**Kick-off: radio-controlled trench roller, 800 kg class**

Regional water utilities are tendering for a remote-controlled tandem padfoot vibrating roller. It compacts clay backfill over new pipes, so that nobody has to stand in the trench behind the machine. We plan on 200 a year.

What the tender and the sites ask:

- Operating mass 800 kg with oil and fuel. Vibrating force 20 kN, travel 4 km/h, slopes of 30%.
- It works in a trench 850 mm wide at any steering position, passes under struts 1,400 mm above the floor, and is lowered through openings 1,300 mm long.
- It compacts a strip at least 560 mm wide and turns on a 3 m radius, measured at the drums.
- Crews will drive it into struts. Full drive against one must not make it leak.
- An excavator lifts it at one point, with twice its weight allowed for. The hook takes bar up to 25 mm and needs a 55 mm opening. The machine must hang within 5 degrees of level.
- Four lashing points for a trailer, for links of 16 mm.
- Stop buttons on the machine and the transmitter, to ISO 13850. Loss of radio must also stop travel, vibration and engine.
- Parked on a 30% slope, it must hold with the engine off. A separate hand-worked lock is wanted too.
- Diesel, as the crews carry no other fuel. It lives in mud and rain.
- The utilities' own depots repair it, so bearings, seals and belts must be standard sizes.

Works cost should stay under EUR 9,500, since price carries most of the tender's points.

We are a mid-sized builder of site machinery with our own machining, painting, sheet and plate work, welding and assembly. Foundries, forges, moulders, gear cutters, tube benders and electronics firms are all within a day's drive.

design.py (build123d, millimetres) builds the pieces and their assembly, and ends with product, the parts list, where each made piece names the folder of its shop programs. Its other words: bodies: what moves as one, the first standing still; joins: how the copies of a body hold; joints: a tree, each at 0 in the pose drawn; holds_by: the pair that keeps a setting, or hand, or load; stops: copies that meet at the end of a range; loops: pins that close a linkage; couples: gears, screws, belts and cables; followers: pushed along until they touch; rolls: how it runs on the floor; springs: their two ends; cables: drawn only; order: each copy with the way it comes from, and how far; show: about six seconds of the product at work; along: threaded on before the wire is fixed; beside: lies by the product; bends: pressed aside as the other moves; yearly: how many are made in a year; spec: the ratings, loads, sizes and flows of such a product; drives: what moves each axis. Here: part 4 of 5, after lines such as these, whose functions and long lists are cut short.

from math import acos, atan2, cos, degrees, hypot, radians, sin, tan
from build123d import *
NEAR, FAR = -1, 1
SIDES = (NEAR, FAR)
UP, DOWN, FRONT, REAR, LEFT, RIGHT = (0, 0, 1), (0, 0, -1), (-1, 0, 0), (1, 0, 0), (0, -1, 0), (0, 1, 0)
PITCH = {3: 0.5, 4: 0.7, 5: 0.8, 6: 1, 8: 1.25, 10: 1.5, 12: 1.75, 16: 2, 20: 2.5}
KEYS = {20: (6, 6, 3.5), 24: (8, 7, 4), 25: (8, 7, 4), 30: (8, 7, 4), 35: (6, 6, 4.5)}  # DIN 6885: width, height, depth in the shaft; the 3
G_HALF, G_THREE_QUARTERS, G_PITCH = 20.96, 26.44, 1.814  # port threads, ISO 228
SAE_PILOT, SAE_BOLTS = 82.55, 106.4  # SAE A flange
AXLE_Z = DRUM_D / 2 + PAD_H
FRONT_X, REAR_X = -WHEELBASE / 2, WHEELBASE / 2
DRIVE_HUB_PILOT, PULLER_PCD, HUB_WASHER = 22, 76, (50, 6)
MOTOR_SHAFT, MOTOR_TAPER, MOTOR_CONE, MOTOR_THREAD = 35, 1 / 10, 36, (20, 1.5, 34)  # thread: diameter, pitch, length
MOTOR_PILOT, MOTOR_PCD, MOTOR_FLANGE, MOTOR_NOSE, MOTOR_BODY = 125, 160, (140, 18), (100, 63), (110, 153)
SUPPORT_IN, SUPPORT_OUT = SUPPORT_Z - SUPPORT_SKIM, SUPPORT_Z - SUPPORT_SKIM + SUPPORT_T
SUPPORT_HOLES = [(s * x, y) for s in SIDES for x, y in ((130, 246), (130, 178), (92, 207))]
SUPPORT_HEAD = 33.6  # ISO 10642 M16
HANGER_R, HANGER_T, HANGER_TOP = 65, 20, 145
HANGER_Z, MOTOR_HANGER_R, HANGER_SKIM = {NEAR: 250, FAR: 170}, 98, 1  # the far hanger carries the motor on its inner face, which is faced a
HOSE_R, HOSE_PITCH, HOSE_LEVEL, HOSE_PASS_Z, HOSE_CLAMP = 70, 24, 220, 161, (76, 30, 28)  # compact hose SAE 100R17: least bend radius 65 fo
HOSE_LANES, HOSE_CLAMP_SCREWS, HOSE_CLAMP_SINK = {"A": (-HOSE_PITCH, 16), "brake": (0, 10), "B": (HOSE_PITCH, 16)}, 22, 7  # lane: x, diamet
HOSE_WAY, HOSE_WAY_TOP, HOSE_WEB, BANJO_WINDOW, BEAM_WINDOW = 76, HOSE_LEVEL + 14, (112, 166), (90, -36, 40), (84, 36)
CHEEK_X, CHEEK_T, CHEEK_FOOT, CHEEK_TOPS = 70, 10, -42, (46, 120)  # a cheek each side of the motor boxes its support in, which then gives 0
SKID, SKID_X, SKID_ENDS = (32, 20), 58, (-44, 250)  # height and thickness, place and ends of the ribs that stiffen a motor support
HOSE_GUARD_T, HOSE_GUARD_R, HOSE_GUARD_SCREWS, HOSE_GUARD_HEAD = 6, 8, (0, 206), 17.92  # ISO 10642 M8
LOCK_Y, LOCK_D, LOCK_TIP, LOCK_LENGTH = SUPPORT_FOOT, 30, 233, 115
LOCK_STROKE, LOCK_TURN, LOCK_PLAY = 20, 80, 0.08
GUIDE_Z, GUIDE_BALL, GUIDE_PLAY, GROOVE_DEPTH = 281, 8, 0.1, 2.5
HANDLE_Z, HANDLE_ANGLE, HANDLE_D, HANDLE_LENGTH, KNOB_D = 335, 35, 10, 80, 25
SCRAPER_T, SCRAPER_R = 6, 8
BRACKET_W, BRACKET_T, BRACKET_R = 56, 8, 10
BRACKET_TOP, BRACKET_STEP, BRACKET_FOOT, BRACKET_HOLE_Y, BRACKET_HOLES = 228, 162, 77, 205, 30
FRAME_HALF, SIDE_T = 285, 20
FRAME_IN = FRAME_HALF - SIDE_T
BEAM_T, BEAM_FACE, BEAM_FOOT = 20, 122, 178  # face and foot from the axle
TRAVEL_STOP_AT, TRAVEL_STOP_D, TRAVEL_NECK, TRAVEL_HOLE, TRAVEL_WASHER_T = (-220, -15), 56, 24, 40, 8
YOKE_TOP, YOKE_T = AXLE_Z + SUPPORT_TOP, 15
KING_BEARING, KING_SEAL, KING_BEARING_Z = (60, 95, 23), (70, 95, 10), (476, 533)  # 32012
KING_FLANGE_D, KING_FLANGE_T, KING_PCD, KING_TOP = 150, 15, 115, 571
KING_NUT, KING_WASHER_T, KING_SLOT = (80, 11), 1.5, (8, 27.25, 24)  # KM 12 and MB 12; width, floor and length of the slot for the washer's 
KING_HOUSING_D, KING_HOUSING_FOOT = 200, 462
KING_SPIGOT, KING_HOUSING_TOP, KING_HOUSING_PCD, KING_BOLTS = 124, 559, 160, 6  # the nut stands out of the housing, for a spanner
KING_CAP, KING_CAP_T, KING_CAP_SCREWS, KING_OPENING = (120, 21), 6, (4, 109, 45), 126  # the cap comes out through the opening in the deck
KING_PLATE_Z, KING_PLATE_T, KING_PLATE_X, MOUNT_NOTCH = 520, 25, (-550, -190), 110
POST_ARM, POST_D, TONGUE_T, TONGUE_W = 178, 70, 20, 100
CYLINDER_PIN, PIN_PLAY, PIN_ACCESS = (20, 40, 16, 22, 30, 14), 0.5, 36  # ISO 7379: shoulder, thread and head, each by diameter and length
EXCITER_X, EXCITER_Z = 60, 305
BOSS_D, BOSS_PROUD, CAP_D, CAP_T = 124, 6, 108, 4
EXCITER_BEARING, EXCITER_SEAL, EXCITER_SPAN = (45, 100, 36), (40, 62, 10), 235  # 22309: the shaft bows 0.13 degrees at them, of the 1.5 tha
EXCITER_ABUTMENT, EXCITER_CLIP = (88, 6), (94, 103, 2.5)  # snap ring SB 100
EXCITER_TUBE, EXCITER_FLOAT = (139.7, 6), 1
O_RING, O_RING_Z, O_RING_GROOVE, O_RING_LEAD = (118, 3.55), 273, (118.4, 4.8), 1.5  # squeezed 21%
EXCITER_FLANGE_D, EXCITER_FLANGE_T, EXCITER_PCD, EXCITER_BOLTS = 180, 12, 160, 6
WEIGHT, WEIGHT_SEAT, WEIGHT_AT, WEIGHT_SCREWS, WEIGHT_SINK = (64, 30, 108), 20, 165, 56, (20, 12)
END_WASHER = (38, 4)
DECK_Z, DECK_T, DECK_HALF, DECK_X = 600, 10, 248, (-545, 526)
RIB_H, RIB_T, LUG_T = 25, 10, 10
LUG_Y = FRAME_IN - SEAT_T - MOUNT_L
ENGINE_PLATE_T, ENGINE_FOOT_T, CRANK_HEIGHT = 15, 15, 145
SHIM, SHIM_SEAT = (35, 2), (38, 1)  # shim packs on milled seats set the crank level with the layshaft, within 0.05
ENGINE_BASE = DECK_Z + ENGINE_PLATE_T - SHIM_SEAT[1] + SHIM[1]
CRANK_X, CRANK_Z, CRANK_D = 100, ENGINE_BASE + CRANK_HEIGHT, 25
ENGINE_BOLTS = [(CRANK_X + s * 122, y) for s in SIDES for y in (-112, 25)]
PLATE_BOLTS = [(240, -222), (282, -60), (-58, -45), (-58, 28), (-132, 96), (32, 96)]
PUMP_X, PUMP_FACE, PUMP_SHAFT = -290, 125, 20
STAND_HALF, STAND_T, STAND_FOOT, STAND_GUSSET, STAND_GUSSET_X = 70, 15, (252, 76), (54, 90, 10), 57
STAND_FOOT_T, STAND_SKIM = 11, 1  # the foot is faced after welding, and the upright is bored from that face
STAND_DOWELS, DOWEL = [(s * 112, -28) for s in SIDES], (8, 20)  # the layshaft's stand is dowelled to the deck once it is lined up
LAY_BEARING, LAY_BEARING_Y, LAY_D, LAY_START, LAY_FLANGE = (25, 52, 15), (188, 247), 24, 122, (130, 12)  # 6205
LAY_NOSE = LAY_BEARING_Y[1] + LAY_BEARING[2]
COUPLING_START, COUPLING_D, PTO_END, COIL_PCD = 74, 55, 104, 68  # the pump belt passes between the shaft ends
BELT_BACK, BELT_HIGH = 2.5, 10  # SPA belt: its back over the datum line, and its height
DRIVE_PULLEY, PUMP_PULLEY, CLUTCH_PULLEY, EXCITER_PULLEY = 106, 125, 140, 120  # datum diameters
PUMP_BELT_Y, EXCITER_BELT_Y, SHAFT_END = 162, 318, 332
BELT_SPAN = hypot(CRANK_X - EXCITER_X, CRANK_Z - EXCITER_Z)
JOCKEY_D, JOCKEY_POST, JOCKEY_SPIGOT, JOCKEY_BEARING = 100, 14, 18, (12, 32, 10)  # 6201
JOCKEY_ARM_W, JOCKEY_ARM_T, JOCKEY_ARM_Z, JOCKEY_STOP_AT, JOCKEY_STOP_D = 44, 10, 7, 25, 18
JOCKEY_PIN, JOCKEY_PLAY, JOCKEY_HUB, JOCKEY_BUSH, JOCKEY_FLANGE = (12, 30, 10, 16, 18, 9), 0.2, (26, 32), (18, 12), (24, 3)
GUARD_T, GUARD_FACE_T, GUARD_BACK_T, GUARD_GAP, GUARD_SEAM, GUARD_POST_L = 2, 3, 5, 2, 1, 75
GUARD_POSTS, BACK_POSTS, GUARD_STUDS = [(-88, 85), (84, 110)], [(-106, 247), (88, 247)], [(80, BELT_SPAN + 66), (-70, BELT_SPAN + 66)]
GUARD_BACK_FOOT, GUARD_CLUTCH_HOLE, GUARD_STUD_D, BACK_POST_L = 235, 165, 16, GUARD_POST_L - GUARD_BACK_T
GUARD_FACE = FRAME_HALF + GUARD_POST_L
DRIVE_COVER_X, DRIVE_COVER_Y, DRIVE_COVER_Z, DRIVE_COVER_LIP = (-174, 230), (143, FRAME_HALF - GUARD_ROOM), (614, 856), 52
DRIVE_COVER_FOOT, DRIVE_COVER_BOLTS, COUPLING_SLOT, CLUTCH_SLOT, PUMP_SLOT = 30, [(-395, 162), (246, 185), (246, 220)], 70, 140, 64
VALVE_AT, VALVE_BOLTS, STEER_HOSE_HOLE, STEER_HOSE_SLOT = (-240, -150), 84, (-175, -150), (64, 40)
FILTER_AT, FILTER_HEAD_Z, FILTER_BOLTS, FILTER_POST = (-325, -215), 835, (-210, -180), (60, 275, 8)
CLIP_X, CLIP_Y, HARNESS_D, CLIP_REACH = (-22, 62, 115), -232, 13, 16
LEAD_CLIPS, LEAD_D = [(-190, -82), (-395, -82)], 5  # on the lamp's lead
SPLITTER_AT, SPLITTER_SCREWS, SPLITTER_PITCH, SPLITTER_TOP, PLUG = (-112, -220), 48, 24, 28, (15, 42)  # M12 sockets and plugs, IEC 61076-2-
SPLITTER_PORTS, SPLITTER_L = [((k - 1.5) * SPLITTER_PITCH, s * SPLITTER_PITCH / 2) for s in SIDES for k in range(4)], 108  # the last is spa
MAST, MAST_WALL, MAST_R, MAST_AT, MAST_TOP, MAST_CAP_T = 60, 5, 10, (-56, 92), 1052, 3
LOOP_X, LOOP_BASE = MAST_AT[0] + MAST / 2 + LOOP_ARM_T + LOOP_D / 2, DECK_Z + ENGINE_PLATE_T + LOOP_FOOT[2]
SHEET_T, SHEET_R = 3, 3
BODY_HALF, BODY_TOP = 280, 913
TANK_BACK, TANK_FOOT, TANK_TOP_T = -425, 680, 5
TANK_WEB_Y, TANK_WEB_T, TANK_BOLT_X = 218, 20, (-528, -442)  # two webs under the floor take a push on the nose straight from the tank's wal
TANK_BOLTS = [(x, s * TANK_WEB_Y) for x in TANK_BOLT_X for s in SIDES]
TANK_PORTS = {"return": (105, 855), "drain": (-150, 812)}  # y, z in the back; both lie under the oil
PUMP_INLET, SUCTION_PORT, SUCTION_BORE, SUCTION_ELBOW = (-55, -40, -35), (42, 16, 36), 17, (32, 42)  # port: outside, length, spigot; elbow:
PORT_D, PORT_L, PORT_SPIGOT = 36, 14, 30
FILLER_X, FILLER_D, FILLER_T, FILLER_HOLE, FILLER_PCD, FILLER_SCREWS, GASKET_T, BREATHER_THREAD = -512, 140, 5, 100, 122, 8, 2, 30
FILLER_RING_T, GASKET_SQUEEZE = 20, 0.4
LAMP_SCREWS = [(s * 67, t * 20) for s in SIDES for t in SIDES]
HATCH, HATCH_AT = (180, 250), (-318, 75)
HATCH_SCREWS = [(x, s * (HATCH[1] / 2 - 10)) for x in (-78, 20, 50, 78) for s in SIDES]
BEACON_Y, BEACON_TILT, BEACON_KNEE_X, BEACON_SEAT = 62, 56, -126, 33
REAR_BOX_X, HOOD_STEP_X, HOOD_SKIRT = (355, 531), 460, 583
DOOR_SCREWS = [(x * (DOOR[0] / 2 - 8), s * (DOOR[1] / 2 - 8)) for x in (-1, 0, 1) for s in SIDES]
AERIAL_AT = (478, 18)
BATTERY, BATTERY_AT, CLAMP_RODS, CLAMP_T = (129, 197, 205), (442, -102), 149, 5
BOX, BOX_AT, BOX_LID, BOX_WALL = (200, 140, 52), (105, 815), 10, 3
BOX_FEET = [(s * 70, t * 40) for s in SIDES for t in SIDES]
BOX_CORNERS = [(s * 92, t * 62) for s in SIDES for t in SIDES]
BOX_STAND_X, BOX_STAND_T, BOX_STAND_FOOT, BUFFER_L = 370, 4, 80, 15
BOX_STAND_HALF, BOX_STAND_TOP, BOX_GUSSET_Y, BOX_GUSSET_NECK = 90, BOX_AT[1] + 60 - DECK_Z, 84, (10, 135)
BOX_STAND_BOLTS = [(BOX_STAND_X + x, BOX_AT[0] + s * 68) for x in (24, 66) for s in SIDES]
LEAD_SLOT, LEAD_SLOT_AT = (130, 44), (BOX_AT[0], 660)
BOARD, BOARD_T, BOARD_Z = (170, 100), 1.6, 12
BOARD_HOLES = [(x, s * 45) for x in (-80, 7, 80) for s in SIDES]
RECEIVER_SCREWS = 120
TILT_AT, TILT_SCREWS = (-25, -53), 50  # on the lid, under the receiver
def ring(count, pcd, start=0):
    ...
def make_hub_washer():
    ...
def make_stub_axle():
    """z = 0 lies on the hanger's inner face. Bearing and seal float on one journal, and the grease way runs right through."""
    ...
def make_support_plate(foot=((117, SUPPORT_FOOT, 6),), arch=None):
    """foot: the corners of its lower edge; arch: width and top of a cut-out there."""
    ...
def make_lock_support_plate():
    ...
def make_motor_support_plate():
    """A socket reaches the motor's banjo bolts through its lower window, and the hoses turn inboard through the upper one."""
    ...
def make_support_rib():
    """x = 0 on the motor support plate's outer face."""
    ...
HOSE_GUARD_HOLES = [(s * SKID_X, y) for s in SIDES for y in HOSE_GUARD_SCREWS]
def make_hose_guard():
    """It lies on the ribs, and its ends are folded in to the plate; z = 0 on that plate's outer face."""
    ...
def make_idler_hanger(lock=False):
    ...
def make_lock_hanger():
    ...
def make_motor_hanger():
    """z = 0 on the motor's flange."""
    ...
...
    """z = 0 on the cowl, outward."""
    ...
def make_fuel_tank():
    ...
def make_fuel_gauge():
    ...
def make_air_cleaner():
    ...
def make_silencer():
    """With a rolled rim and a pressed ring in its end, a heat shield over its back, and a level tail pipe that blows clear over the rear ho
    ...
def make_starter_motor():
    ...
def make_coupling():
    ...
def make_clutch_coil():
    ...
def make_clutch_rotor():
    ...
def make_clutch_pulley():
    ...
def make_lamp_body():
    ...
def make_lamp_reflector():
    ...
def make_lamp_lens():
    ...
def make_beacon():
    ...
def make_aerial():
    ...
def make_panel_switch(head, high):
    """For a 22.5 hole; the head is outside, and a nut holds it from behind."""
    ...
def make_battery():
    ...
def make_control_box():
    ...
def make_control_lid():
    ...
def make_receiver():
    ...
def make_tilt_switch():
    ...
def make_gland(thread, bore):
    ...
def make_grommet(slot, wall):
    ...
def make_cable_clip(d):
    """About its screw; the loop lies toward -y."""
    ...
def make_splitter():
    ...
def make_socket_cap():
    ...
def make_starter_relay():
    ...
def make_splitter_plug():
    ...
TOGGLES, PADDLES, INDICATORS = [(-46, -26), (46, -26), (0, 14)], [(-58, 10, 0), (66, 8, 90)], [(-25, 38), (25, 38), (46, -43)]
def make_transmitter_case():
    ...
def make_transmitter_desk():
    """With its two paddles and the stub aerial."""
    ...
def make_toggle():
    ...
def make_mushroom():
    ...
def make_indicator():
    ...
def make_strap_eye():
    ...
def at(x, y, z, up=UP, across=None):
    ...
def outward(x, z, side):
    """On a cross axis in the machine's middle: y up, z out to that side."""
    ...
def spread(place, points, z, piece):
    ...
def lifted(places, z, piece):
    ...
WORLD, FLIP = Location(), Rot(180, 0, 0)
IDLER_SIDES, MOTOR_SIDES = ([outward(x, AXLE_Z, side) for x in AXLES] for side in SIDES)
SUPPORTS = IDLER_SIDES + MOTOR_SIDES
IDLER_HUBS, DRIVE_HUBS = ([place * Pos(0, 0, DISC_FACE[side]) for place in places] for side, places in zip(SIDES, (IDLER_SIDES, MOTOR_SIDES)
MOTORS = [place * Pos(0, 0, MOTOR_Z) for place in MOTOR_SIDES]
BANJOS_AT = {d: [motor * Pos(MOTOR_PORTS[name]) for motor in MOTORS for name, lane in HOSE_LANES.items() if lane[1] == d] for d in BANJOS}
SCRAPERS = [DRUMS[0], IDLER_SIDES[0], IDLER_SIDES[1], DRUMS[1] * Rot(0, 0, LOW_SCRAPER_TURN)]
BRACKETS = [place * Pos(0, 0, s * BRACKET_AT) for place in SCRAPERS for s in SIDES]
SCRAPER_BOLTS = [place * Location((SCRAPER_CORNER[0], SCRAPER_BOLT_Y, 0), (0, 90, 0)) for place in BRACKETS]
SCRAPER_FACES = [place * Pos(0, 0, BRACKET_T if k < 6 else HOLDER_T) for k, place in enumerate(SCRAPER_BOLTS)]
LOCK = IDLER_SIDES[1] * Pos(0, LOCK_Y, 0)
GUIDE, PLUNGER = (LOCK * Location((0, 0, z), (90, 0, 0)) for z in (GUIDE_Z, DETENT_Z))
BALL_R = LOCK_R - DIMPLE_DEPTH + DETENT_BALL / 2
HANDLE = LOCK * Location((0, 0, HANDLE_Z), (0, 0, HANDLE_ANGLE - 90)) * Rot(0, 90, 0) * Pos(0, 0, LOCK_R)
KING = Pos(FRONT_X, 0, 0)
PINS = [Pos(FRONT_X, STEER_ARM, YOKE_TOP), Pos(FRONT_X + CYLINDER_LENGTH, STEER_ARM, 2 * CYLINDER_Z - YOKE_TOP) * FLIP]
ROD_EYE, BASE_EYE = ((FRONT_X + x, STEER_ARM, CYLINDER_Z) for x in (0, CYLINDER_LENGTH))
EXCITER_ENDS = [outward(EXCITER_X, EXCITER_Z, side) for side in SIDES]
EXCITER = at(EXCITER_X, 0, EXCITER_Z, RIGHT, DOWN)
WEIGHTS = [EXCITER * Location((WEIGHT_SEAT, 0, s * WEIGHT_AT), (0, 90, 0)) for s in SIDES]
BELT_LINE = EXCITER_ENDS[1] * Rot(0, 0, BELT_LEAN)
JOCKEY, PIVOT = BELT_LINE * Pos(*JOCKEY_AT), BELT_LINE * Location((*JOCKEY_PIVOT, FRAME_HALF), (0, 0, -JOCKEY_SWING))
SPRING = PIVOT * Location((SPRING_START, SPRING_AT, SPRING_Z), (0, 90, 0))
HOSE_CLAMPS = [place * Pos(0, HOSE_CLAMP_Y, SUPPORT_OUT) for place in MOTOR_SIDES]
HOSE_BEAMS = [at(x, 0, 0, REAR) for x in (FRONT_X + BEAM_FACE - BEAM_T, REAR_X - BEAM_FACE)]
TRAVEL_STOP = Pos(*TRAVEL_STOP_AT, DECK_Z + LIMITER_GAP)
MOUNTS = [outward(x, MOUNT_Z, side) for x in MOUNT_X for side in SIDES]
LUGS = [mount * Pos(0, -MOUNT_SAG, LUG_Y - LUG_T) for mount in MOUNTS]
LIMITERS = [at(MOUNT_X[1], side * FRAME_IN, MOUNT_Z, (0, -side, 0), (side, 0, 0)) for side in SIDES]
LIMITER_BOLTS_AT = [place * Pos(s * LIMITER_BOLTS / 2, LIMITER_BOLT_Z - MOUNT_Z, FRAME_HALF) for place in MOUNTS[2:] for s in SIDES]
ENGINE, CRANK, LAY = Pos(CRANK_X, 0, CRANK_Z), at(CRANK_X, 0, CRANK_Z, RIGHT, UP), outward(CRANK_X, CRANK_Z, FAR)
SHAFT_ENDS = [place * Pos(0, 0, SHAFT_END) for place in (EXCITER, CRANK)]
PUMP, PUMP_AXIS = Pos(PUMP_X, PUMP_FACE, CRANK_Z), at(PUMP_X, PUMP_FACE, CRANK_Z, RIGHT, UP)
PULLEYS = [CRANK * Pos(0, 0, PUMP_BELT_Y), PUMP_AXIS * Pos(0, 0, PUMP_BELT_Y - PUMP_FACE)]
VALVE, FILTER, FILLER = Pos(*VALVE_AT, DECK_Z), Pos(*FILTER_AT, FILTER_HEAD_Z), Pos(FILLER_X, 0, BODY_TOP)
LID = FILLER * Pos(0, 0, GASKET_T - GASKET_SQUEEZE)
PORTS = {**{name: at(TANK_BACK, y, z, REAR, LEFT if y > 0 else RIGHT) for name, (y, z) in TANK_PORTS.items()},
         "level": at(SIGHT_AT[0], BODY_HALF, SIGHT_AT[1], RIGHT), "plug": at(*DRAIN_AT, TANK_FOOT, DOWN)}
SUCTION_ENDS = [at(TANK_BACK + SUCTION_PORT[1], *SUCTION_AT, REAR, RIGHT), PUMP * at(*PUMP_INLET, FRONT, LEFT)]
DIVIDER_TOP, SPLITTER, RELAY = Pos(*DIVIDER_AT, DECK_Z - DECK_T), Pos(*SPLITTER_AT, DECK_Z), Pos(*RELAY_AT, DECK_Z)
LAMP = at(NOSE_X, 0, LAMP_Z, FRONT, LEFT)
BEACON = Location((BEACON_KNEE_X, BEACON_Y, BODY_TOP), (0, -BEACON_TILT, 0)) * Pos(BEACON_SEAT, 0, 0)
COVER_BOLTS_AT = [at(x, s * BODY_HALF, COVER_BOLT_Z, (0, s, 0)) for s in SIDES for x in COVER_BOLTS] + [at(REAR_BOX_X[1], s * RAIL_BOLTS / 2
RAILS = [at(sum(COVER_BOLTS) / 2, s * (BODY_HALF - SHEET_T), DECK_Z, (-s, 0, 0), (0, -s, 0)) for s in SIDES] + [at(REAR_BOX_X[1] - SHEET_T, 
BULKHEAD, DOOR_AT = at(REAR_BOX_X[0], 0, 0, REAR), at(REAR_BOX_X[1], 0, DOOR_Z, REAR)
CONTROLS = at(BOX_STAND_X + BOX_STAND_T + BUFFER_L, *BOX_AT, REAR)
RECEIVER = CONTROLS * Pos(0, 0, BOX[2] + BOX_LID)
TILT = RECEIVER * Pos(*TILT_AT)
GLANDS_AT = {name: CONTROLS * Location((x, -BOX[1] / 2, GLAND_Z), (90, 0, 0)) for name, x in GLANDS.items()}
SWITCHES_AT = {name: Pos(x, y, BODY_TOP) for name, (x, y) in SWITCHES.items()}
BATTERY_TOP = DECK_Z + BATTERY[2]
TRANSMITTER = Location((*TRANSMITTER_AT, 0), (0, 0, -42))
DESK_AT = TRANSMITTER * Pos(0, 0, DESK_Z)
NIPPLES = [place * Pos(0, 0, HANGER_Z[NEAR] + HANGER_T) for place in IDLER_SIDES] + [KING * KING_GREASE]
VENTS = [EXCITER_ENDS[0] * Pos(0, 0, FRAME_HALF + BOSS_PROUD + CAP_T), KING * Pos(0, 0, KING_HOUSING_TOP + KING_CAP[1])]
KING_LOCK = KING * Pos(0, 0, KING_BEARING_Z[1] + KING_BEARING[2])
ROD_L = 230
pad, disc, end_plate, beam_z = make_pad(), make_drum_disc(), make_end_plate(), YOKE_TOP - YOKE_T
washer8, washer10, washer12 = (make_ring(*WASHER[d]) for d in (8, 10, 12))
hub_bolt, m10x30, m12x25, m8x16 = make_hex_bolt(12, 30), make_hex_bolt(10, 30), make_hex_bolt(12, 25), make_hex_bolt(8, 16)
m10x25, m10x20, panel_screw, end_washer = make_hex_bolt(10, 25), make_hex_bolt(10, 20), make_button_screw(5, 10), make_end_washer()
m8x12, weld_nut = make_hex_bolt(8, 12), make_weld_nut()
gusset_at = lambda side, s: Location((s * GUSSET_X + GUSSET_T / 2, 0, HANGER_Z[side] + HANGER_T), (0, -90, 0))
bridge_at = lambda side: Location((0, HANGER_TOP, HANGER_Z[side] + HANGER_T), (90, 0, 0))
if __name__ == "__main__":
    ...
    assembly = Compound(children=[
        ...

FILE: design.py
        *[copy for motor in MOTORS for copy in spread(motor * FLIP, ring(4, MOTOR_PCD, 45), MOTOR_FLANGE[1], make_cap_screw(12, 35))],  # Motor screw
        *lifted(DRIVE_HUBS, -DRIVE_HUB_PILOT - HUB_WASHER[1], make_hub_washer()),  # Hub washer
        *lifted([hub * FLIP for hub in DRIVE_HUBS], DRIVE_HUB_PILOT + HUB_WASHER[1], make_lock_nut(MOTOR_THREAD[0])),  # Shaft nut

        SUPPORTS[0] * Pos(0, 0, SUPPORT_IN) * make_support_plate(),  # Support plate-1
        *lifted(MOTOR_SIDES, SUPPORT_IN, make_motor_support_plate()),  # Motor support plate
        *[place * Location((s * SKID_X + SKID[1] / 2, 0, SUPPORT_OUT), (0, -90, 0)) * make_support_rib() for place in MOTOR_SIDES for s in SIDES],  # Support rib
        *lifted(BANJOS_AT[16], 0, make_banjo(16)),  # Drive banjo
        *lifted(BANJOS_AT[16], 0, make_banjo_bolt(16)),  # Drive banjo bolt
        *lifted(BANJOS_AT[10], 0, make_banjo(10)),  # Brake banjo
        *lifted(BANJOS_AT[10], 0, make_banjo_bolt(10)),  # Brake banjo bolt
        *lifted(HOSE_CLAMPS, 0, make_hose_clamp()),  # Hose clamp
        *[copy for clamp in HOSE_CLAMPS for copy in spread(clamp, ring(2, HOSE_CLAMP_SCREWS), HOSE_CLAMP[2] - HOSE_CLAMP_SINK, make_cap_screw(6, 30))],  # Hose clamp screw
        *lifted(MOTOR_SIDES, SUPPORT_OUT, make_hose_guard()),  # Hose guard
        *[copy for place in MOTOR_SIDES for copy in spread(place, HOSE_GUARD_HOLES, SUPPORT_OUT + SKID[0] + HOSE_GUARD_T, make_sunk_screw(8, 20, HOSE_GUARD_HEAD, 5))],  # Hose guard screw
        *[beam * Pos(HOSE_PASS_Z, AXLE_Z + HOSE_LEVEL) * make_grommet(BEAM_WINDOW, BEAM_T) for beam in HOSE_BEAMS],  # Frame grommet
        SUPPORTS[1] * Pos(0, 0, SUPPORT_IN) * make_lock_support_plate(),  # Lock support plate-1
        *[copy for place in SUPPORTS for copy in spread(place, SUPPORT_HOLES, SUPPORT_OUT, make_sunk_screw(16, 40, SUPPORT_HEAD, 10))],  # Support screw
        SUPPORTS[0] * Pos(0, 0, HANGER_Z[NEAR]) * make_idler_hanger(),  # Idler hanger-1
        SUPPORTS[1] * Pos(0, 0, HANGER_Z[NEAR]) * make_lock_hanger(),  # Lock hanger-1
        *lifted(MOTORS, 0, make_motor_hanger()),  # Motor hanger
        *[place * bridge_at(NEAR) * make_idler_bridge() for place in IDLER_SIDES],  # Idler bridge
        *[place * bridge_at(FAR) * make_motor_bridge() for place in MOTOR_SIDES],  # Motor bridge
        *[place * gusset_at(NEAR, s) * make_idler_gusset() for place in IDLER_SIDES for s in SIDES],  # Idler gusset
        *[place * gusset_at(FAR, s) * make_motor_gusset() for place in MOTOR_SIDES for s in SIDES],  # Motor gusset
        *[place * Location((s * (CHEEK_X + CHEEK_T / 2) + CHEEK_T / 2, 0, HANGER_Z[FAR] + HANGER_T), (0, -90, 0)) * make_motor_cheek() for place in MOTOR_SIDES for s in SIDES],  # Motor cheek
        *lifted(IDLER_SIDES, HANGER_Z[NEAR], make_stub_axle()),  # Stub axle
        *lifted(NIPPLES, 0, make_nipple()),  # Grease nipple
        *lifted(NIPPLES, 0, make_nipple_cap()),  # Nipple cap

        LOCK * Pos(0, 0, HANGER_Z[NEAR] + HANGER_T) * make_lock_sleeve(),  # Lock sleeve-1
        LOCK * Location((0, 0, LOCK_TIP), (0, 0, LOCK_TURN / 2 - 90)) * make_lock_pin(),  # Lock pin-1
        GUIDE * Pos(0, 0, LOCK_R - GROOVE_DEPTH + GUIDE_BALL / 2 + GUIDE_PLAY) * make_guide_screw(),  # Guide screw-1
        PLUNGER * Pos(0, 0, LOCK_D / 2 + 0.5) * make_plunger(),  # Plunger-1
        PLUNGER * Pos(0, 0, BALL_R) * make_ball(),  # Plunger ball-1
        HANDLE * make_lock_handle(),  # Lock handle-1
        LOCK * Pos(0, 0, HANDLE_Z + (HANDLE_D - LOCK_PLAY) / 2 + 8) * make_set_screw(6, 8),  # Handle screw-1
        HANDLE * Pos(0, 0, HANDLE_LENGTH) * make_knob(),  # Knob-1

        *lifted(SCRAPERS, 0, make_scraper()),  # Scraper
        *lifted(BRACKETS[:6], 0, make_scraper_bracket()),  # Scraper bracket
        *[place * Location((BEAM_FACE + BRACKET_T, BRACKET_HOLE_Y, s * BRACKET_HOLES / 2), (0, 90, 0)) * make_cap_screw(10, 25) for place in BRACKETS[:6] for s in SIDES],  # Bracket screw
        *lifted(SCRAPER_FACES, 0, washer10),  # Scraper washer
        *lifted([place * FLIP for place in SCRAPER_BOLTS], SCRAPER_T, m10x30),  # Scraper bolt
        *lifted(SCRAPER_FACES, WASHER[10][2], make_lock_nut(10)),  # Scraper nut

        KING * Pos(0, 0, beam_z) * make_yoke_top(),  # Yoke top-1
        at(FRONT_X - BEAM_FACE, 0, 0, REAR) * make_yoke_beam(),  # Yoke beam-1
        HOSE_BEAMS[0] * make_rear_yoke_beam(),  # Rear yoke beam-1
        KING * Pos(0, 0, YOKE_TOP) * make_stop_tongue(),  # Stop tongue-1
        KING * Pos(-POST_ARM, 0, YOKE_TOP + TONGUE_T) * make_stop_post(),  # Stop post-1
        KING * make_kingpin(),  # Kingpin-1
        *spread(KING * FLIP, ring(KING_BOLTS, KING_PCD), KING_FLANGE_T - beam_z, hub_bolt),  # Kingpin bolt
        KING * make_kingpin_housing(),  # Kingpin housing-1
        *spread(KING, ring(KING_BOLTS, KING_HOUSING_PCD, 30), KING_PLATE_Z + KING_PLATE_T, make_hex_bolt(12, 45)),  # Housing bolt
        *[KING * Pos(0, 0, z) * make_outer_ring(*KING_BEARING) for z in KING_BEARING_Z],  # Kingpin bearing outer
        *[KING * Pos(0, 0, z) * make_inner_ring(*KING_BEARING) for z in KING_BEARING_Z],  # Kingpin bearing inner
        KING * Pos(0, 0, KING_HOUSING_FOOT + 1 + KING_SEAL[2]) * FLIP * make_seal(*KING_SEAL),  # Kingpin seal-1
        KING_LOCK * make_kingpin_washer(),  # Kingpin washer-1
        KING_LOCK * Pos(0, 0, KING_WASHER_T) * make_kingpin_nut(),  # Kingpin nut-1
        KING * Pos(0, 0, KING_HOUSING_TOP) * make_kingpin_cap(),  # Kingpin cap-1
        *spread(KING, ring(*KING_CAP_SCREWS), KING_HOUSING_TOP + KING_CAP[1], make_cap_screw(5, 30)),  # Kingpin cap screw
        *lifted(PINS, 0, make_cylinder_boss()),  # Cylinder boss
        *lifted(PINS, PIN_SEAT, make_shoulder_screw(*CYLINDER_PIN)),  # Cylinder pin
        Pos(*BASE_EYE) * make_cylinder_barrel(),  # Cylinder barrel-1
        Pos(*ROD_EYE) * make_cylinder_rod(),  # Cylinder rod-1

        EXCITER_ENDS[0] * make_exciter_tube(),  # Exciter tube-1
        EXCITER_ENDS[0] * make_exciter_boss(),  # Exciter boss-1
        EXCITER_ENDS[0] * Pos(0, 0, FRAME_HALF + BOSS_PROUD) * make_exciter_cap(),  # Exciter cap-1
        *lifted(VENTS, 0, make_nipple()),  # Vent plug
        *lifted(VENTS, 0, make_nipple_cap()),  # Vent cap
        at(EXCITER_X, 0, EXCITER_Z - EXCITER_TUBE[0] / 2 - 1, DOWN) * make_set_screw(10, 8),  # Oil plug-1
        EXCITER_ENDS[1] * make_exciter_housing(),  # Exciter housing-1
        EXCITER_ENDS[1] * Pos(0, 0, O_RING_Z) * make_o_ring(*O_RING),  # Exciter O-ring-1
        *spread(EXCITER_ENDS[1], ring(EXCITER_BOLTS, EXCITER_PCD), FRAME_HALF + EXCITER_FLANGE_T, m10x30),  # Exciter bolt
        *lifted(EXCITER_ENDS, EXCITER_SPAN, make_outer_ring(*EXCITER_BEARING)),  # Exciter bearing outer
        *lifted(EXCITER_ENDS, EXCITER_SPAN, make_inner_ring(*EXCITER_BEARING)),  # Exciter bearing inner
        EXCITER_ENDS[0] * Pos(0, 0, EXCITER_SPAN + EXCITER_BEARING[2]) * make_circlip(*EXCITER_CLIP),  # Exciter circlip-1
        EXCITER * Pos(0, 0, FRAME_HALF + EXCITER_FLANGE_T - EXCITER_SEAL[2]) * make_seal(*EXCITER_SEAL),  # Exciter seal-1
        EXCITER * make_exciter_shaft(),  # Exciter shaft-1
        *lifted(WEIGHTS, 0, make_eccentric_weight()),  # Eccentric weight
        *[copy for weight in WEIGHTS for copy in spread(weight, ring(2, WEIGHT_SCREWS), WEIGHT[1] - WEIGHT_SINK[1], make_cap_screw(12, 35))],  # Weight screw
        EXCITER * make_key(*EXCITER_KEY),  # Exciter key-1
        EXCITER * Pos(0, 0, EXCITER_BELT_Y) * make_exciter_pulley(),  # Exciter pulley-1
        *lifted(SHAFT_ENDS, 0, end_washer),  # End washer
        *lifted(SHAFT_ENDS, END_WASHER[1], m10x20),  # End bolt
        PIVOT * Pos(0, 0, JOCKEY_ARM_Z) * make_jockey_arm(),  # Jockey arm-1
        PIVOT * make_jockey_hub(),  # Jockey hub-1
        *[PIVOT * Pos(0, 0, z) * turn * make_jockey_bush() for z, turn in zip(JOCKEY_HUB_Z, (FLIP, WORLD))],  # Jockey bush
        PIVOT * make_shoulder_screw(*JOCKEY_PIN),  # Jockey pivot-1
        SPRING * make_jockey_spring(),  # Jockey spring-1
        BELT_LINE * Pos(*SPRING_ANCHOR, FRAME_HALF) * make_spring_anchor(),  # Spring anchor-1
        *spread(BELT_LINE, JOCKEY_STOPS, FRAME_HALF, make_cap_screw(12, 20)),  # Jockey bolt
        JOCKEY * Pos(0, 0, FRAME_HALF + JOCKEY_ARM_Z + JOCKEY_ARM_T) * make_jockey_post(),  # Jockey post-1
        JOCKEY * Pos(0, 0, EXCITER_BELT_Y) * make_jockey_pulley(),  # Jockey pulley-1
        JOCKEY * Pos(0, 0, EXCITER_BELT_Y + JOCKEY_SEAT) * make_outer_ring(*JOCKEY_BEARING),  # Jockey bearing outer-1
        JOCKEY * Pos(0, 0, EXCITER_BELT_Y + JOCKEY_SEAT) * make_inner_ring(*JOCKEY_BEARING),  # Jockey bearing inner-1
        JOCKEY * Pos(0, 0, EXCITER_BELT_Y + JOCKEY_SEAT + JOCKEY_BEARING[2]) * make_circlip(27, 33.7, 1.2),  # Jockey circlip-1
        JOCKEY * Pos(0, 0, EXCITER_BELT_Y + JOCKEY_SEAT + JOCKEY_BEARING[2]) * make_cap_screw(12, 25),  # Jockey axle-1
        BELT_LINE * Pos(0, 0, EXCITER_BELT_Y) * make_belt((0, 0, EXCITER_PULLEY / 2), (0, BELT_SPAN, CLUTCH_PULLEY / 2), (*JOCKEY_AT, -JOCKEY_D / 2 - BELT_BACK)),  # Exciter belt-1
        BELT_LINE * Pos(0, 0, GUARD_FACE) * make_belt_guard(),  # Belt guard-1
        BELT_LINE * Pos(0, 0, GUARD_FACE) * make_guard_rim(),  # Guard rim-1
        BELT_LINE * Pos(0, 0, FRAME_HALF) * make_guard_back(),  # Guard back-1

        *spread(BELT_LINE, GUARD_STUDS, GUARD_FACE, make_guard_stud()),  # Guard stud
        *spread(BELT_LINE, GUARD_POSTS, FRAME_HALF, make_spacer(GUARD_POST_L)),  # Guard post
        *spread(BELT_LINE, BACK_POSTS, FRAME_HALF + GUARD_BACK_T, make_spacer(BACK_POST_L)),  # Back post
        *spread(BELT_LINE, GUARD_POSTS + BACK_POSTS + GUARD_STUDS, GUARD_FACE + GUARD_FACE_T, m8x16),  # Guard bolt

        Pos(0, 0, DECK_Z - DECK_T) * make_deck(),  # Deck-1
        *[outward(sum(DECK_X) / 2, DECK_Z - DECK_T, side) * Pos(0, 0, DECK_HALF - RIB_T - 4) * make_deck_rib() for side in SIDES],  # Deck rib
        *lifted(LUGS, 0, make_deck_lug()),  # Deck lug
        *lifted(RAILS, 0, make_cover_rail()),  # Cover rail
        at(FILTER_AT[0] - 42 - FILTER_POST[2], sum(FILTER_BOLTS) / 2, DECK_Z, REAR) * make_filter_post(),  # Filter post-1
        *lifted(MOUNTS, LUG_Y, make_buffer()),  # Buffer
        *lifted(MOUNTS, FRAME_IN, m12x25) + lifted([lug * FLIP for lug in LUGS], 0, m12x25),  # Buffer bolt
        *lifted(LIMITERS, 0, make_limiter()),  # Limiter
        *lifted(LIMITER_BOLTS_AT, 0, washer10),  # Limiter washer
        *lifted(LIMITER_BOLTS_AT, 2, make_hex_bolt(10, 35)),  # Limiter bolt
        Pos(*TRAVEL_STOP_AT, TRAVEL_STOP_FOOT) * make_travel_stop(),  # Travel stop-1
        TRAVEL_STOP * make_travel_washer(),  # Travel washer-1
        TRAVEL_STOP * Pos(0, 0, TRAVEL_WASHER_T) * make_hex_bolt(12, 90),  # Travel bolt-1
        at(*STEER_HOSE_HOLE, DECK_Z - DECK_T, UP, RIGHT) * make_grommet(STEER_HOSE_SLOT, DECK_T),  # Deck grommet-1

        Pos(0, 0, DECK_Z) * make_engine_plate(),  # Engine plate-1
        *spread(WORLD, PLATE_BOLTS, DECK_Z + ENGINE_PLATE_T, m10x25),  # Plate bolt
        *[at(x, y, ENGINE_BASE - SHIM[1], UP, REAR if x < CRANK_X else FRONT) * make_shim() for x, y in ENGINE_BOLTS],  # Engine shim
        *spread(WORLD, ENGINE_BOLTS, ENGINE_BASE + ENGINE_FOOT_T, washer10),  # Engine washer
        *spread(WORLD, ENGINE_BOLTS, ENGINE_BASE + ENGINE_FOOT_T + WASHER[10][2], make_cap_screw(10, 30)),  # Engine screw
        ENGINE * make_engine_block(),  # Engine block-1
        CRANK * make_crankshaft(),  # Crankshaft-1
        ENGINE * make_cylinder_head(),  # Cylinder head-1
        ENGINE * make_rocker_cover(),  # Rocker cover-1
        ENGINE * make_fan_cowl(),  # Fan cowl-1
        at(CRANK_X, COWL_Y[1], CRANK_Z, LEFT) * make_recoil_starter(),  # Recoil starter-1
        ENGINE * make_fuel_tank(),  # Fuel tank-1
        ENGINE * Pos(-200, -168, 342) * make_fuel_gauge(),  # Fuel gauge-1
        ENGINE * Pos(*CLEANER_AT) * make_air_cleaner(),  # Air cleaner-1
        ENGINE * make_silencer(),  # Silencer-1
        ENGINE * make_starter_motor(),  # Starter motor-1
        RELAY * make_starter_relay(),  # Starter relay-1
        *spread(WORLD, RELAY_SCREWS_AT, DECK_Z + 1.5, make_button_screw(6, 10)),  # Relay screw
        CRANK * make_key(*ENGINE_KEY),  # Engine key-1
        CRANK * make_coupling(),  # Coupling-1

        *spread(WORLD, STANDS, DECK_Z, make_stand_foot()),  # Stand foot
        *[outward(x, CRANK_Z, FAR) * Pos(0, 0, y) * make_stand_upright() for x, y in STANDS],  # Stand upright
        *[at(x + s * STAND_GUSSET_X + STAND_GUSSET[2] / 2, y, DECK_Z + STAND_FOOT_T, FRONT, LEFT) * make_stand_gusset() for x, y in STANDS for s in SIDES],  # Stand gusset
        *spread(WORLD, STAND_BOLTS_AT, DECK_Z + STAND_FOOT_T, washer10),  # Stand washer
        *spread(WORLD, STAND_BOLTS_AT, DECK_Z + STAND_FOOT_T + 2, m10x25),  # Stand bolt
        *spread(WORLD, DOWELS_AT, DECK_Z + STAND_FOOT_T - DOWEL[1], make_dowel()),  # Stand dowel
        LAY * make_layshaft_housing(),  # Layshaft housing-1
        *[copy for x, y in STANDS for copy in spread(outward(x, CRANK_Z, NEAR), ring(2, SAE_BOLTS), LAY_FLANGE[1] - y, make_cap_screw(10, 25))],  # Flange screw
        CRANK * make_layshaft(),  # Layshaft-1
        *[CRANK * Pos(0, 0, y) * make_outer_ring(*LAY_BEARING) for y in LAY_BEARING_Y],  # Layshaft bearing outer
        *[CRANK * Pos(0, 0, y) * make_inner_ring(*LAY_BEARING) for y in LAY_BEARING_Y],  # Layshaft bearing inner
        *[CRANK * Pos(0, 0, y) * make_key(shaft, 0, length) for shaft, y, length in LAY_KEYS],  # Layshaft key
        PULLEYS[0] * make_drive_pulley(),  # Drive pulley-1
        PULLEYS[1] * make_pump_pulley(),  # Pump pulley-1
        *[pulley * Location((d / 2 + KEYS[d][1] - KEYS[d][2] + 10, 0, PULLEY_SCREW_Z), (0, 90, 0)) * make_set_screw(6, 10) for pulley, d in zip(PULLEYS, (LAY_D, PUMP_SHAFT))],  # Set screw
        LAY * Pos(0, 0, PUMP_BELT_Y) * make_belt((0, 0, DRIVE_PULLEY / 2), (CRANK_X - PUMP_X, 0, PUMP_PULLEY / 2)),  # Pump belt-1
        LAY * make_clutch_coil(),  # Clutch coil-1
        *spread(LAY, ring(4, COIL_PCD, 45), LAY_NOSE + 3, make_cap_screw(5, 16)),  # Coil screw
        CRANK * make_clutch_rotor(),  # Clutch rotor-1
        CRANK * make_clutch_pulley(),  # Clutch pulley-1
        WORLD * make_drive_cover(),  # Drive cover-1
        at(0, DRIVE_COVER_Y[0] + GUARD_T, 0, LEFT) * make_inner_drive_wall(),  # Inner drive wall-1
        at(0, DRIVE_COVER_Y[1], 0, LEFT) * make_outer_drive_wall(),  # Outer drive wall-1
        at(0, DRIVE_COVER_Y[1], 0, LEFT) * make_guard_hood(),  # Guard hood-1
        WORLD * make_coupling_hood(),  # Coupling hood-1
        *spread(WORLD, DRIVE_COVER_BOLTS, DECK_Z + GUARD_T, m8x12),  # Drive cover bolt
        PUMP * make_pump(),  # Pump-1
        PUMP_AXIS * make_pump_shaft(),  # Pump shaft-1
        PUMP_AXIS * make_key(*PUMP_KEY),  # Pump key-1
        VALVE * make_steering_valve(),  # Steering valve-1
        *spread(WORLD, VALVE_BOLTS_AT, DECK_Z + 55, make_cap_screw(8, 65)),  # Valve screw
        FILTER * make_filter_head(),  # Filter head-1
        FILTER * make_filter_can(),  # Filter can-1
        *[at(FILTER_AT[0] - 42 - FILTER_POST[2], y, FILTER_HEAD_Z + 20, FRONT) * make_hex_bolt(8, 20) for y in FILTER_BOLTS],  # Filter bolt
        DIVIDER_TOP * make_flow_divider(),  # Flow divider-1
        *spread(WORLD, DIVIDER_BOLTS_AT, DECK_Z, make_hex_bolt(8, 20)),  # Divider bolt
        Pos(LOOP_X, 0, 0) * make_lifting_loop(),  # Lifting loop-1
        at(MAST_AT[0] + MAST / 2, 0, 0, REAR) * make_loop_arm(),  # Loop arm-1
        Pos(*MAST_AT, LOOP_BASE) * make_loop_mast(),  # Loop mast-1
        Pos(*MAST_AT, MAST_TOP) * make_mast_cap(),  # Mast cap-1
        Pos(*MAST_AT, DECK_Z + ENGINE_PLATE_T) * make_loop_foot(),  # Loop foot-1
        *spread(WORLD, LOOP_BOLTS, LOOP_BASE, washer12),  # Loop washer
        *spread(WORLD, LOOP_BOLTS, LOOP_BASE + WASHER[12][2], hub_bolt),  # Loop bolt

        Pos(0, 0, TANK_FOOT) * make_tank_shell(),  # Tank shell-1
        Pos(0, 0, TANK_FOOT) * make_tank_floor(),  # Tank floor-1
        Pos(0, 0, BODY_TOP - TANK_TOP_T) * make_tank_top(),  # Tank top-1
        at(TANK_BACK - SHEET_T, 0, 0, REAR) * make_tank_back(),  # Tank back-1
        *lifted(PORTS.values(), 0, make_tank_port()),  # Tank port
        *lifted([PORTS[name] for name in TANK_PORTS], PORT_L, make_tank_adapter()),  # Tank adapter
        SUCTION_ENDS[0] * Pos(0, 0, -SUCTION_PORT[1]) * make_suction_port(),  # Suction port-1
        *lifted(SUCTION_ENDS, 0, make_suction_elbow()),  # Suction elbow
        PORTS["level"] * Pos(0, 0, PORT_L) * make_sight_glass(),  # Sight glass-1
        PORTS["plug"] * Pos(0, 0, PORT_L) * make_tank_plug(),  # Drain plug-1
        *[at(0, s * TANK_WEB_Y + TANK_WEB_T / 2, DECK_Z, LEFT) * make_tank_web() for s in SIDES],  # Tank web
        *[at(x, y, DECK_Z - DECK_T, DOWN) * m10x25 for x, y in TANK_BOLTS],  # Tank bolt
        FILLER * Pos(0, 0, -FILLER_RING_T) * make_filler_ring(),  # Filler ring-1
        FILLER * make_tank_gasket(),  # Tank gasket-1
        LID * make_tank_lid(),  # Tank lid-1
        *spread(LID, ring(FILLER_SCREWS, FILLER_PCD), FILLER_T, make_cap_screw(6, 16)),  # Lid screw
        LID * Pos(0, 0, FILLER_T) * make_breather(),  # Breather-1
        WORLD * make_nose_skirt(),  # Nose skirt-1
        LAMP * make_lamp_body(),  # Lamp body-1
        LAMP * make_lamp_reflector(),  # Lamp reflector-1
        LAMP * make_lamp_lens(),  # Lamp lens-1
        *spread(LAMP, LAMP_SCREWS, 5, make_button_screw(4, 16)),  # Lamp screw
        *spread(LAMP * FLIP, LAMP_SCREWS, SHEET_T, make_lock_nut(4)),  # Lamp nut
        WORLD * make_pump_cover(),  # Pump cover-1
        *lifted(COVER_BOLTS_AT, 0, washer8),  # Cover washer
        *lifted(COVER_BOLTS_AT, WASHER[8][2], m8x16),  # Cover bolt
        Pos(*HATCH_AT, BODY_TOP) * make_hatch(),  # Hatch-1
        *spread(Pos(*HATCH_AT), HATCH_SCREWS, BODY_TOP + SHEET_T, make_cap_screw(5, 10)),  # Hatch screw
        *spread(at(*HATCH_AT, BODY_TOP, DOWN), HATCH_SCREWS, SHEET_T, weld_nut) + spread(DOOR_AT * FLIP, DOOR_SCREWS, SHEET_T, weld_nut),  # Weld nut
        Pos(BEACON_KNEE_X, BEACON_Y, BODY_TOP) * make_beacon_bracket(),  # Beacon bracket-1
        BEACON * Pos(0, 0, SHEET_T) * make_beacon(),  # Beacon-1
        BEACON * FLIP * m8x16,  # Beacon bolt-1

        WORLD * make_rear_hood(),  # Rear hood-1
        BULKHEAD * make_bulkhead(),  # Bulkhead-1
        at(REAR_BOX_X[1] - SHEET_T, 0, 0, REAR) * make_rear_wall(),  # Rear wall-1
        *spread(WORLD, REAR_FLANGE_AT, DECK_Z + SHEET_T, m8x12),  # Bulkhead bolt
        DOOR_AT * make_rear_door(),  # Rear door-1
        *spread(DOOR_AT, DOOR_SCREWS, SHEET_T, panel_screw),  # Door screw
        BULKHEAD * Pos(*LEAD_SLOT_AT) * make_grommet(LEAD_SLOT, SHEET_T),  # Grommet-1
        Pos(*AERIAL_AT, BODY_TOP) * make_aerial(),  # Aerial-1
        at(*AERIAL_AT, BODY_TOP - SHEET_T, DOWN) * make_thin_nut(16, 22, 5),  # Aerial nut-1
        SWITCHES_AT["stop"] * make_panel_switch(40, 34),  # Stop button-1
        SWITCHES_AT["key"] * make_panel_switch(24, 22),  # Key switch-1
        SWITCHES_AT["isolator"] * make_panel_switch(44, 28),  # Isolator-1
        *lifted([place * FLIP for place in SWITCHES_AT.values()], SHEET_T, make_thin_nut(22, 27, 5)),  # Switch nut
        Pos(*BATTERY_AT, DECK_Z) * make_battery(),  # Battery-1
        *[Location((*BATTERY_AT, DECK_Z), (0, 0, turn)) * Pos(0, BATTERY[1] / 2, 0) * make_battery_chock() for turn in (0, 180)],  # Battery chock
        Pos(*BATTERY_AT, BATTERY_TOP) * make_battery_clamp(),  # Battery clamp-1
        *spread(WORLD, RODS_AT, DECK_Z - DECK_T + ROD_L, make_rod(ROD_L)),  # Battery rod
        *spread(WORLD, RODS_AT, BATTERY_TOP + CLAMP_T, make_lock_nut(6)),  # Battery nut
        Pos(BOX_STAND_X, BOX_AT[0], DECK_Z) * make_box_stand(),  # Box stand-1
        *[at(BOX_STAND_X, BOX_AT[0] + s * BOX_GUSSET_Y + BOX_STAND_T / 2, DECK_Z, LEFT) * make_box_gusset() for s in SIDES],  # Box gusset
        *spread(WORLD, BOX_STAND_BOLTS, DECK_Z + BOX_STAND_T, m8x12),  # Box stand bolt
        *spread(CONTROLS, BOX_FEET, -BUFFER_L, make_box_buffer()),  # Box buffer
        *spread(CONTROLS * FLIP, BOX_FEET, BUFFER_L + BOX_STAND_T, make_button_screw(6, 10)),  # Box screw
        CONTROLS * make_control_box(),  # Control box-1
        CONTROLS * Pos(0, 0, BOARD_Z) * make_driver_board(),  # Driver board-1
        *spread(CONTROLS, BOARD_HOLES, BOARD_Z + BOARD_T, make_cap_screw(3, 6)),  # Board screw
        GLANDS_AT["trunk"] * make_gland(20, 13.6),  # Trunk gland-1
        *lifted(list(GLANDS_AT.values())[1:], 0, make_gland(16, 9.6)),  # Gland
        CONTROLS * Pos(0, 0, BOX[2]) * make_control_lid(),  # Control lid-1
        *spread(CONTROLS, BOX_CORNERS, BOX[2] + BOX_LID, make_cap_screw(4, 20)),  # Control lid screw
        RECEIVER * make_receiver(),  # Receiver-1
        *spread(RECEIVER, ring(2, RECEIVER_SCREWS), 4, panel_screw),  # Receiver screw
        TILT * make_tilt_switch(),  # Tilt switch-1
        *spread(TILT, ring(2, TILT_SCREWS), 4, panel_screw),  # Tilt screw
        SPLITTER * make_splitter(),  # Splitter-1
        *spread(SPLITTER, SPLITTER_PORTS[:-1], SPLITTER_TOP, make_splitter_plug()),  # Splitter plug
        SPLITTER * Pos(*SPLITTER_PORTS[-1], SPLITTER_TOP) * make_socket_cap(),  # Socket cap-1
        *spread(WORLD, CLIP_SCREWS[:3], DECK_Z, make_cable_clip(HARNESS_D)),  # Cable clip
        *spread(WORLD, CLIP_SCREWS[3:], DECK_Z, make_cable_clip(LEAD_D)),  # Lead clip
        *spread(WORLD, CLIP_SCREWS, DECK_Z + 1.5, make_button_screw(6, 10)),  # Clip screw
        *spread(WORLD, SPLITTER_SCREWS_AT, DECK_Z + SPLITTER_TOP, make_cap_screw(6, 35)),  # Splitter screw

        TRANSMITTER * make_transmitter_case(),  # Transmitter case-1
        DESK_AT * make_transmitter_desk(),  # Transmitter desk-1
        *spread(DESK_AT, TOGGLES, 0, make_toggle()),  # Toggle
        *spread(DESK_AT, INDICATORS, 0, make_indicator()),  # Indicator
        DESK_AT * Pos(0, -28, 0) * make_ring(20, 36, 3),  # Mushroom collar-1
        DESK_AT * Pos(0, -28, 0) * make_mushroom(),  # Mushroom-1
        *[TRANSMITTER * Pos(s * 35, -60, 101) * make_strap_eye() for s in SIDES],  # Strap eye
    ])


# ---------------------------------------------------------------- pieces

S235, S355, C45, CRMO = "mild steel S235", "structural steel S355", "steel C45", "alloy steel 42CrMo4"
BLACK, YELLOW, GREY, ZINC, OILED = "#141416 paint", "#f6c410 paint", "#868d99 paint", "zinc steel", "blackened steel"


def made(material, finish, *names, **more):
    return {name: {"folder": name.lower().replace(" ", "_"), "material": material, "finish": finish, **more} for name in names}


def standard(what, *names, **more):
    return {name: {"bought": what, **more} for name in names}


def unit(what, parts):
    """parts: name: (finish, grams, threads ...)"""
    return {name: {"bought": what, "finish": finish, "grams": grams, **({"threads": list(threads)} if threads else {})} for name, (finish, grams, *threads) in parts.items()}


def thread(male, d, start, end, pitch=None):
    return {"male": male, "d": d, "pitch": pitch or PITCH[d], "from": list(start), "to": list(end)}


def axial(male, d, start, end, pitch=None, x=0, y=0):
    return thread(male, d, (x, y, start), (x, y, end), pitch)


def bearing(what, name, grams):
    return unit(what, {f"{name} bearing outer": ("steel", grams * 0.6), f"{name} bearing inner": ("steel", grams * 0.4)})


def seal(what, name):
    return {name: {"bought": what, "finish": "black rubber", "material": "rubber FKM" if "FKM" in what else "rubber NBR", "grams": 40}}


ENGINE_NAME = "diesel engine CF186FAE 6.7 kW 3600 rpm, 12 V starter, alternator, fuel solenoid and sealed fuel cap with roll-over valve"
RADIO_NAME = "radio transmitter 433 MHz with battery, two paddles and stop button"
PIECES = {
    **made(S355, BLACK, "Left side plate", "Right side plate", "Kingpin plate", "Middle beam", "Inner beam", "Rear beam", "Cylinder lug", "Packing plate", "End plate", "Mount seat",
           "Drum disc", "Parking stop", "Support plate", "Lock support plate", "Motor support plate", "Idler hanger", "Lock hanger", "Motor hanger", "Idler bridge", "Motor bridge", "Idler gusset",
           "Motor gusset", "Lock sleeve", "Yoke top", "Yoke beam", "Rear yoke beam", "Stop tongue", "Stop post", "Exciter boss", "Exciter housing", "Deck rib", "Deck lug",
           "Stand foot", "Stand upright", "Stand gusset", "Layshaft housing", "Scraper holder", "Jockey arm", "Jockey post", "Jockey hub", "Support rib", "Motor cheek", "Hose guard", "Cylinder boss"),
    **made(S355, BLACK, "Kingpin cap", threads=[axial(False, 8, KING_CAP[1], KING_CAP[1] - KING_CAP_T, 1)]),
    **made(S355, BLACK, "Exciter tube", threads=[thread(False, 10, (0, -EXCITER_TUBE[0] / 2, 0), (0, EXCITER_TUBE[1] - EXCITER_TUBE[0] / 2, 0), 1)]),
    **made(S355, BLACK, "Deck", threads=[axial(False, 6, 0, DECK_T, None, *place) for place in RODS_AT]),
    **made(S355, "#403d3b paint", "Drum shell", inside=BLACK),
    **made(S355, "#8b8884 paint", "Pad"),
    **made(S355, "#55565a paint", "Kingpin housing", threads=[thread(False, 8, KING_GREASE.position, (KING_GREASE * Pos(0, 0, -10)).position, 1)]),
    **made(S235, BLACK, "Limiter", "Cover rail", "Filter post", "Belt guard", "Guard rim", "Guard back", "Guard stud", "Drive cover", "Inner drive wall", "Outer drive wall", "Guard hood", "Coupling hood", "Box stand", "Box gusset", "Battery chock"),
    **made(S235, GREY, "Scraper", "Scraper bracket"),
    **made(S235, YELLOW, "Engine plate", "Tank shell", "Tank floor", "Tank top", "Tank back", "Filler ring", "Tank web", "Nose skirt", "Pump cover", "Beacon bracket", "Hatch", "Rear hood", "Bulkhead", "Rear wall", "Rear door"),
    **made(S355, YELLOW, "Lifting loop", "Loop arm", "Loop mast", "Mast cap", "Loop foot"),
    **made(S235, YELLOW, "Tank port", threads=[axial(False, G_HALF, -SHEET_T - 1, PORT_L, G_PITCH)]),
    **made(S235, YELLOW, "Suction port", threads=[axial(False, G_THREE_QUARTERS, -SHEET_T - 1, SUCTION_PORT[1], G_PITCH)]),
    **made(S355, BLACK, "Stub axle", threads=[axial(False, 8, HANGER_T, HANGER_T - 10, 1)]),
    **made(C45, BLACK, "Drive hub", "Idler hub"),
    **made(C45, ZINC, "Exciter pulley", "Drive pulley", "Pump pulley", "Jockey pulley", "Layshaft"),
    **made(S235, OILED, "Eccentric weight"),
    **made(CRMO, OILED, "Exciter shaft"),
    **made(CRMO, BLACK, "Kingpin", threads=[axial(True, 60, KING_TOP - 14, KING_TOP, 2)]),
    **made(CRMO, ZINC, "Lock pin"),
    **made(CRMO, ZINC, "Lock handle", threads=[axial(True, 8, HANDLE_LENGTH + 3, HANDLE_LENGTH + 13)]),
    **made(S355, ZINC, "Hub washer", "Travel stop", "Travel washer"),
    **made(S235, ZINC, "End washer", "Battery clamp", "Tank lid"),
    **made(S235, ZINC, "Exciter cap", threads=[axial(False, 8, -8, CAP_T, 1)]),
    **made("spring steel", OILED, "Jockey spring"),
    **made("rubber NBR", "black rubber", "Tank gasket"),
    **made("FR4", "green", "Driver board"),

    **standard("ISO4017 M12x30", "Hub bolt", "Kingpin bolt", "Loop bolt"),
    **standard("ISO4017 M12x90", "Travel bolt"),
    **standard("ISO4017 M12x45", "Housing bolt"),
    **standard("ISO4017 M12x25", "Buffer bolt"),
    **standard("ISO4017 M10x35", "Limiter bolt"),
    **standard("ISO4017 M10x30", "Exciter bolt", "Scraper bolt"),
    **standard("ISO4017 M10x25", "Plate bolt", "Tank bolt", "Stand bolt"),
    **standard("ISO4017 M10x20", "End bolt"),
    **standard("ISO4017 M8x20", "Filter bolt", "Divider bolt"),
    **standard("ISO4017 M8x16", "Guard bolt", "Cover bolt", "Beacon bolt"),
    **standard("ISO4017 M8x12", "Bulkhead bolt", "Box stand bolt", "Drive cover bolt"),
    **standard("ISO4762 M12x25", "Jockey axle"),
    **standard("ISO4762 M12x20", "Jockey bolt"),
    **standard("ISO4762 M12x35", "Motor screw", "Weight screw"),
    **standard("ISO4762 M10x30", "Engine screw", finish=ZINC),
    **standard("ISO4762 M10x25", "Bracket screw", "Flange screw", finish=ZINC),
    **standard("ISO4762 M8x65", "Valve screw"),
    **standard("ISO4762 M6x35", "Splitter screw", finish=ZINC),

    **standard("ISO4762 M6x30", "Hose clamp screw"),
    **standard("ISO4762 M6x16", "Lid screw", finish=ZINC),
    **standard("ISO4762 M5x30", "Kingpin cap screw"),
    **standard("ISO4762 M5x16", "Coil screw"),
    **standard("ISO4762 M5x10", "Hatch screw", finish=ZINC),
    **standard("ISO4762 M4x20", "Control lid screw"),
    **standard("ISO4762 M3x6", "Board screw"),
    **standard("ISO7380 M6x10", "Box screw", "Clip screw", "Relay screw"),
    **standard("ISO7380 M5x10", "Door screw", "Receiver screw", "Tilt screw", finish=ZINC),
    **standard("ISO7380 M4x16", "Lamp screw", finish=ZINC),
    **standard("ISO4026 M6x10", "Set screw"),
    **standard("ISO4026 M6x8", "Handle screw"),
    **standard("ISO10642 M8x20", "Hose guard screw"),
    **standard("ISO2338 8x20", "Stand dowel"),
    **standard("ISO7040 M10", "Scraper nut"),
    **standard("ISO7040 M6", "Battery nut"),
    **standard("ISO10511 M4", "Lamp nut"),
    **standard("weld nut DIN 929 M5", "Weld nut", finish=YELLOW, material=S235, grams=1.5, threads=[axial(False, 5, -0.7, 4)]),
    **standard(f"ORING {O_RING[0]}x{O_RING[1]}", "Exciter O-ring", material="rubber FKM"),
    **standard("ISO7089 M12", "Loop washer"),
    **standard("ISO7089 M10", "Scraper washer", "Limiter washer", "Stand washer", "Engine washer"),
    **standard("ISO7089 M8", "Cover washer"),
    **standard(f"ROD M6x{ROD_L}", "Battery rod"),
    **standard("GLAND M16", "Gland"),
    **standard("BEARING 6205", "Layshaft bearing outer", "Layshaft bearing inner"),
    **standard("BEARING 6201", "Jockey bearing outer", "Jockey bearing inner"),
    **bearing("spherical roller bearing 22208, 40 x 80 x 23", "Drum", 520),
    **bearing("tapered roller bearing 32012, 60 x 95 x 23", "Kingpin", 590),
    **bearing("spherical roller bearing 22309 C4 for vibrating machines, 45 x 100 x 36", "Exciter", 1350),
    **seal("double-lip shaft seal NBR 40 x 80 x 10", "Drum seal"),
    **seal("shaft seal NBR 70 x 95 x 10", "Kingpin seal"),
    **seal("shaft seal FKM 40 x 62 x 10", "Exciter seal"),
    **standard("snap ring for bores SB 100 x 2.5", "Exciter circlip", finish=OILED, material="spring steel", grams=27, flexible=True),
    **standard("circlip DIN 472 80 x 2.5", "Drum circlip", finish=OILED, material="spring steel", grams=22, flexible=True),
    **standard("circlip DIN 472 32 x 1.2", "Jockey circlip", finish=OILED, material="spring steel", grams=2, flexible=True),
    **unit("parallel key DIN 6885 A 6 x 6 x 25", {"Motor key": ("steel", 7)}),
    **unit("feather key DIN 6885 A 8 x 7 x 25", {"Engine key": ("steel", 10)}),
    **unit("key DIN 6885 A 8 x 7 x 25", {"Exciter key": ("steel", 10)}),
    **unit("parallel key DIN 6885 A 8 x 7 x 25", {"Layshaft key": ("steel", 10)}),
    **unit("key DIN 6885 A 6 x 6 x 25", {"Pump key": ("steel", 7)}),
    **unit("countersunk socket screw ISO 10642 M16 x 40, 10.9", {"Support screw": ("#2c2c2f paint", 80, axial(True, 16, -9, -40))}),
    **unit("bearing lock nut KM 12, M60 x 2", {"Kingpin nut": ("steel", 160, axial(False, 60, 0, KING_NUT[1], 2))}),
    **unit("tab washer MB 12", {"Kingpin washer": ("steel", 25)}),
    **unit("lock nut ISO 10512 M20 x 1.5", {"Shaft nut": (ZINC, 65, axial(False, MOTOR_THREAD[0], 0, HEXAGON[20][2], MOTOR_THREAD[1]))}),
    **unit("shoulder screw ISO 7379 20 x 40, M16, 12.9", {"Cylinder pin": (OILED, 200, axial(True, CYLINDER_PIN[2], 0, -CYLINDER_PIN[3]))}),
    **unit("pack of slotted stainless shims for M10, 0.05 to 1 thick, 2 in all as drawn", {"Engine shim": ("steel", 11)}),
    **unit("grease nipple DIN 71412 M8 x 1 with cap", {"Grease nipple": (ZINC, 6, axial(True, 8, 0, -6, 1)), "Nipple cap": ("#d0201c plastic", 1)}),
    **unit("vent plug M8 x 1 with cap", {"Vent plug": (ZINC, 6, axial(True, 8, 0, -6, 1)), "Vent cap": ("#d0201c plastic", 1)}),
    **unit("taper plug DIN 906 M10 x 1, with thread sealant", {"Oil plug": (ZINC, 4, axial(True, 10, 0, -8, 1))}),
    **unit("hexagon spacer M8 x 75, male and female", {"Guard post": (ZINC, 83, axial(True, 8, 0, -14), axial(False, 8, GUARD_POST_L, GUARD_POST_L - 17))}),
    **unit("hexagon spacer M8 x 70, male and female", {"Back post": (ZINC, 77, axial(True, 8, 0, -14), axial(False, 8, BACK_POST_L, BACK_POST_L - 17))}),
    **unit("multi-line clamp in two halves, for hoses of 16, 10 and 16", {"Hose clamp": ("black plastic", 55)}),
    **unit("banjo hose end G1/2, set 15 degrees, with bonded seals", {"Drive banjo": (ZINC, 110)}),
    **unit("banjo hose end M12, set 15 degrees, with bonded seals", {"Brake banjo": (ZINC, 28)}),
    **unit("banjo bolt G1/2", {"Drive banjo bolt": (ZINC, 115, axial(True, G_HALF, 0, -PORT_DEPTH, G_PITCH))}),
    **unit("banjo bolt M12 x 1.5", {"Brake banjo bolt": (ZINC, 28, axial(True, BANJOS[10][0], 0, -PORT_DEPTH, BANJOS[10][1]))}),
    **unit("shoulder screw ISO 7379 12 x 30, M10", {"Jockey pivot": (OILED, 50, axial(True, 10, 0, -16))}),
    **standard("flanged sintered bush ISO 2795 12 x 18 x 12", "Jockey bush", finish="brass", material="sintered bronze", grams=15),
    **unit("grooved spring anchor M8", {"Spring anchor": (ZINC, 13, axial(True, 8, 0, -12))}),
    **unit("ball-ended set screw M12 x 16, 8 ball", {"Guide screw": (OILED, 12, axial(True, 12, -1, 15))}),
    **unit("ball knob DIN 319 25 x M8", {"Knob": ("black plastic", 14, axial(False, 8, 0, 15))}),
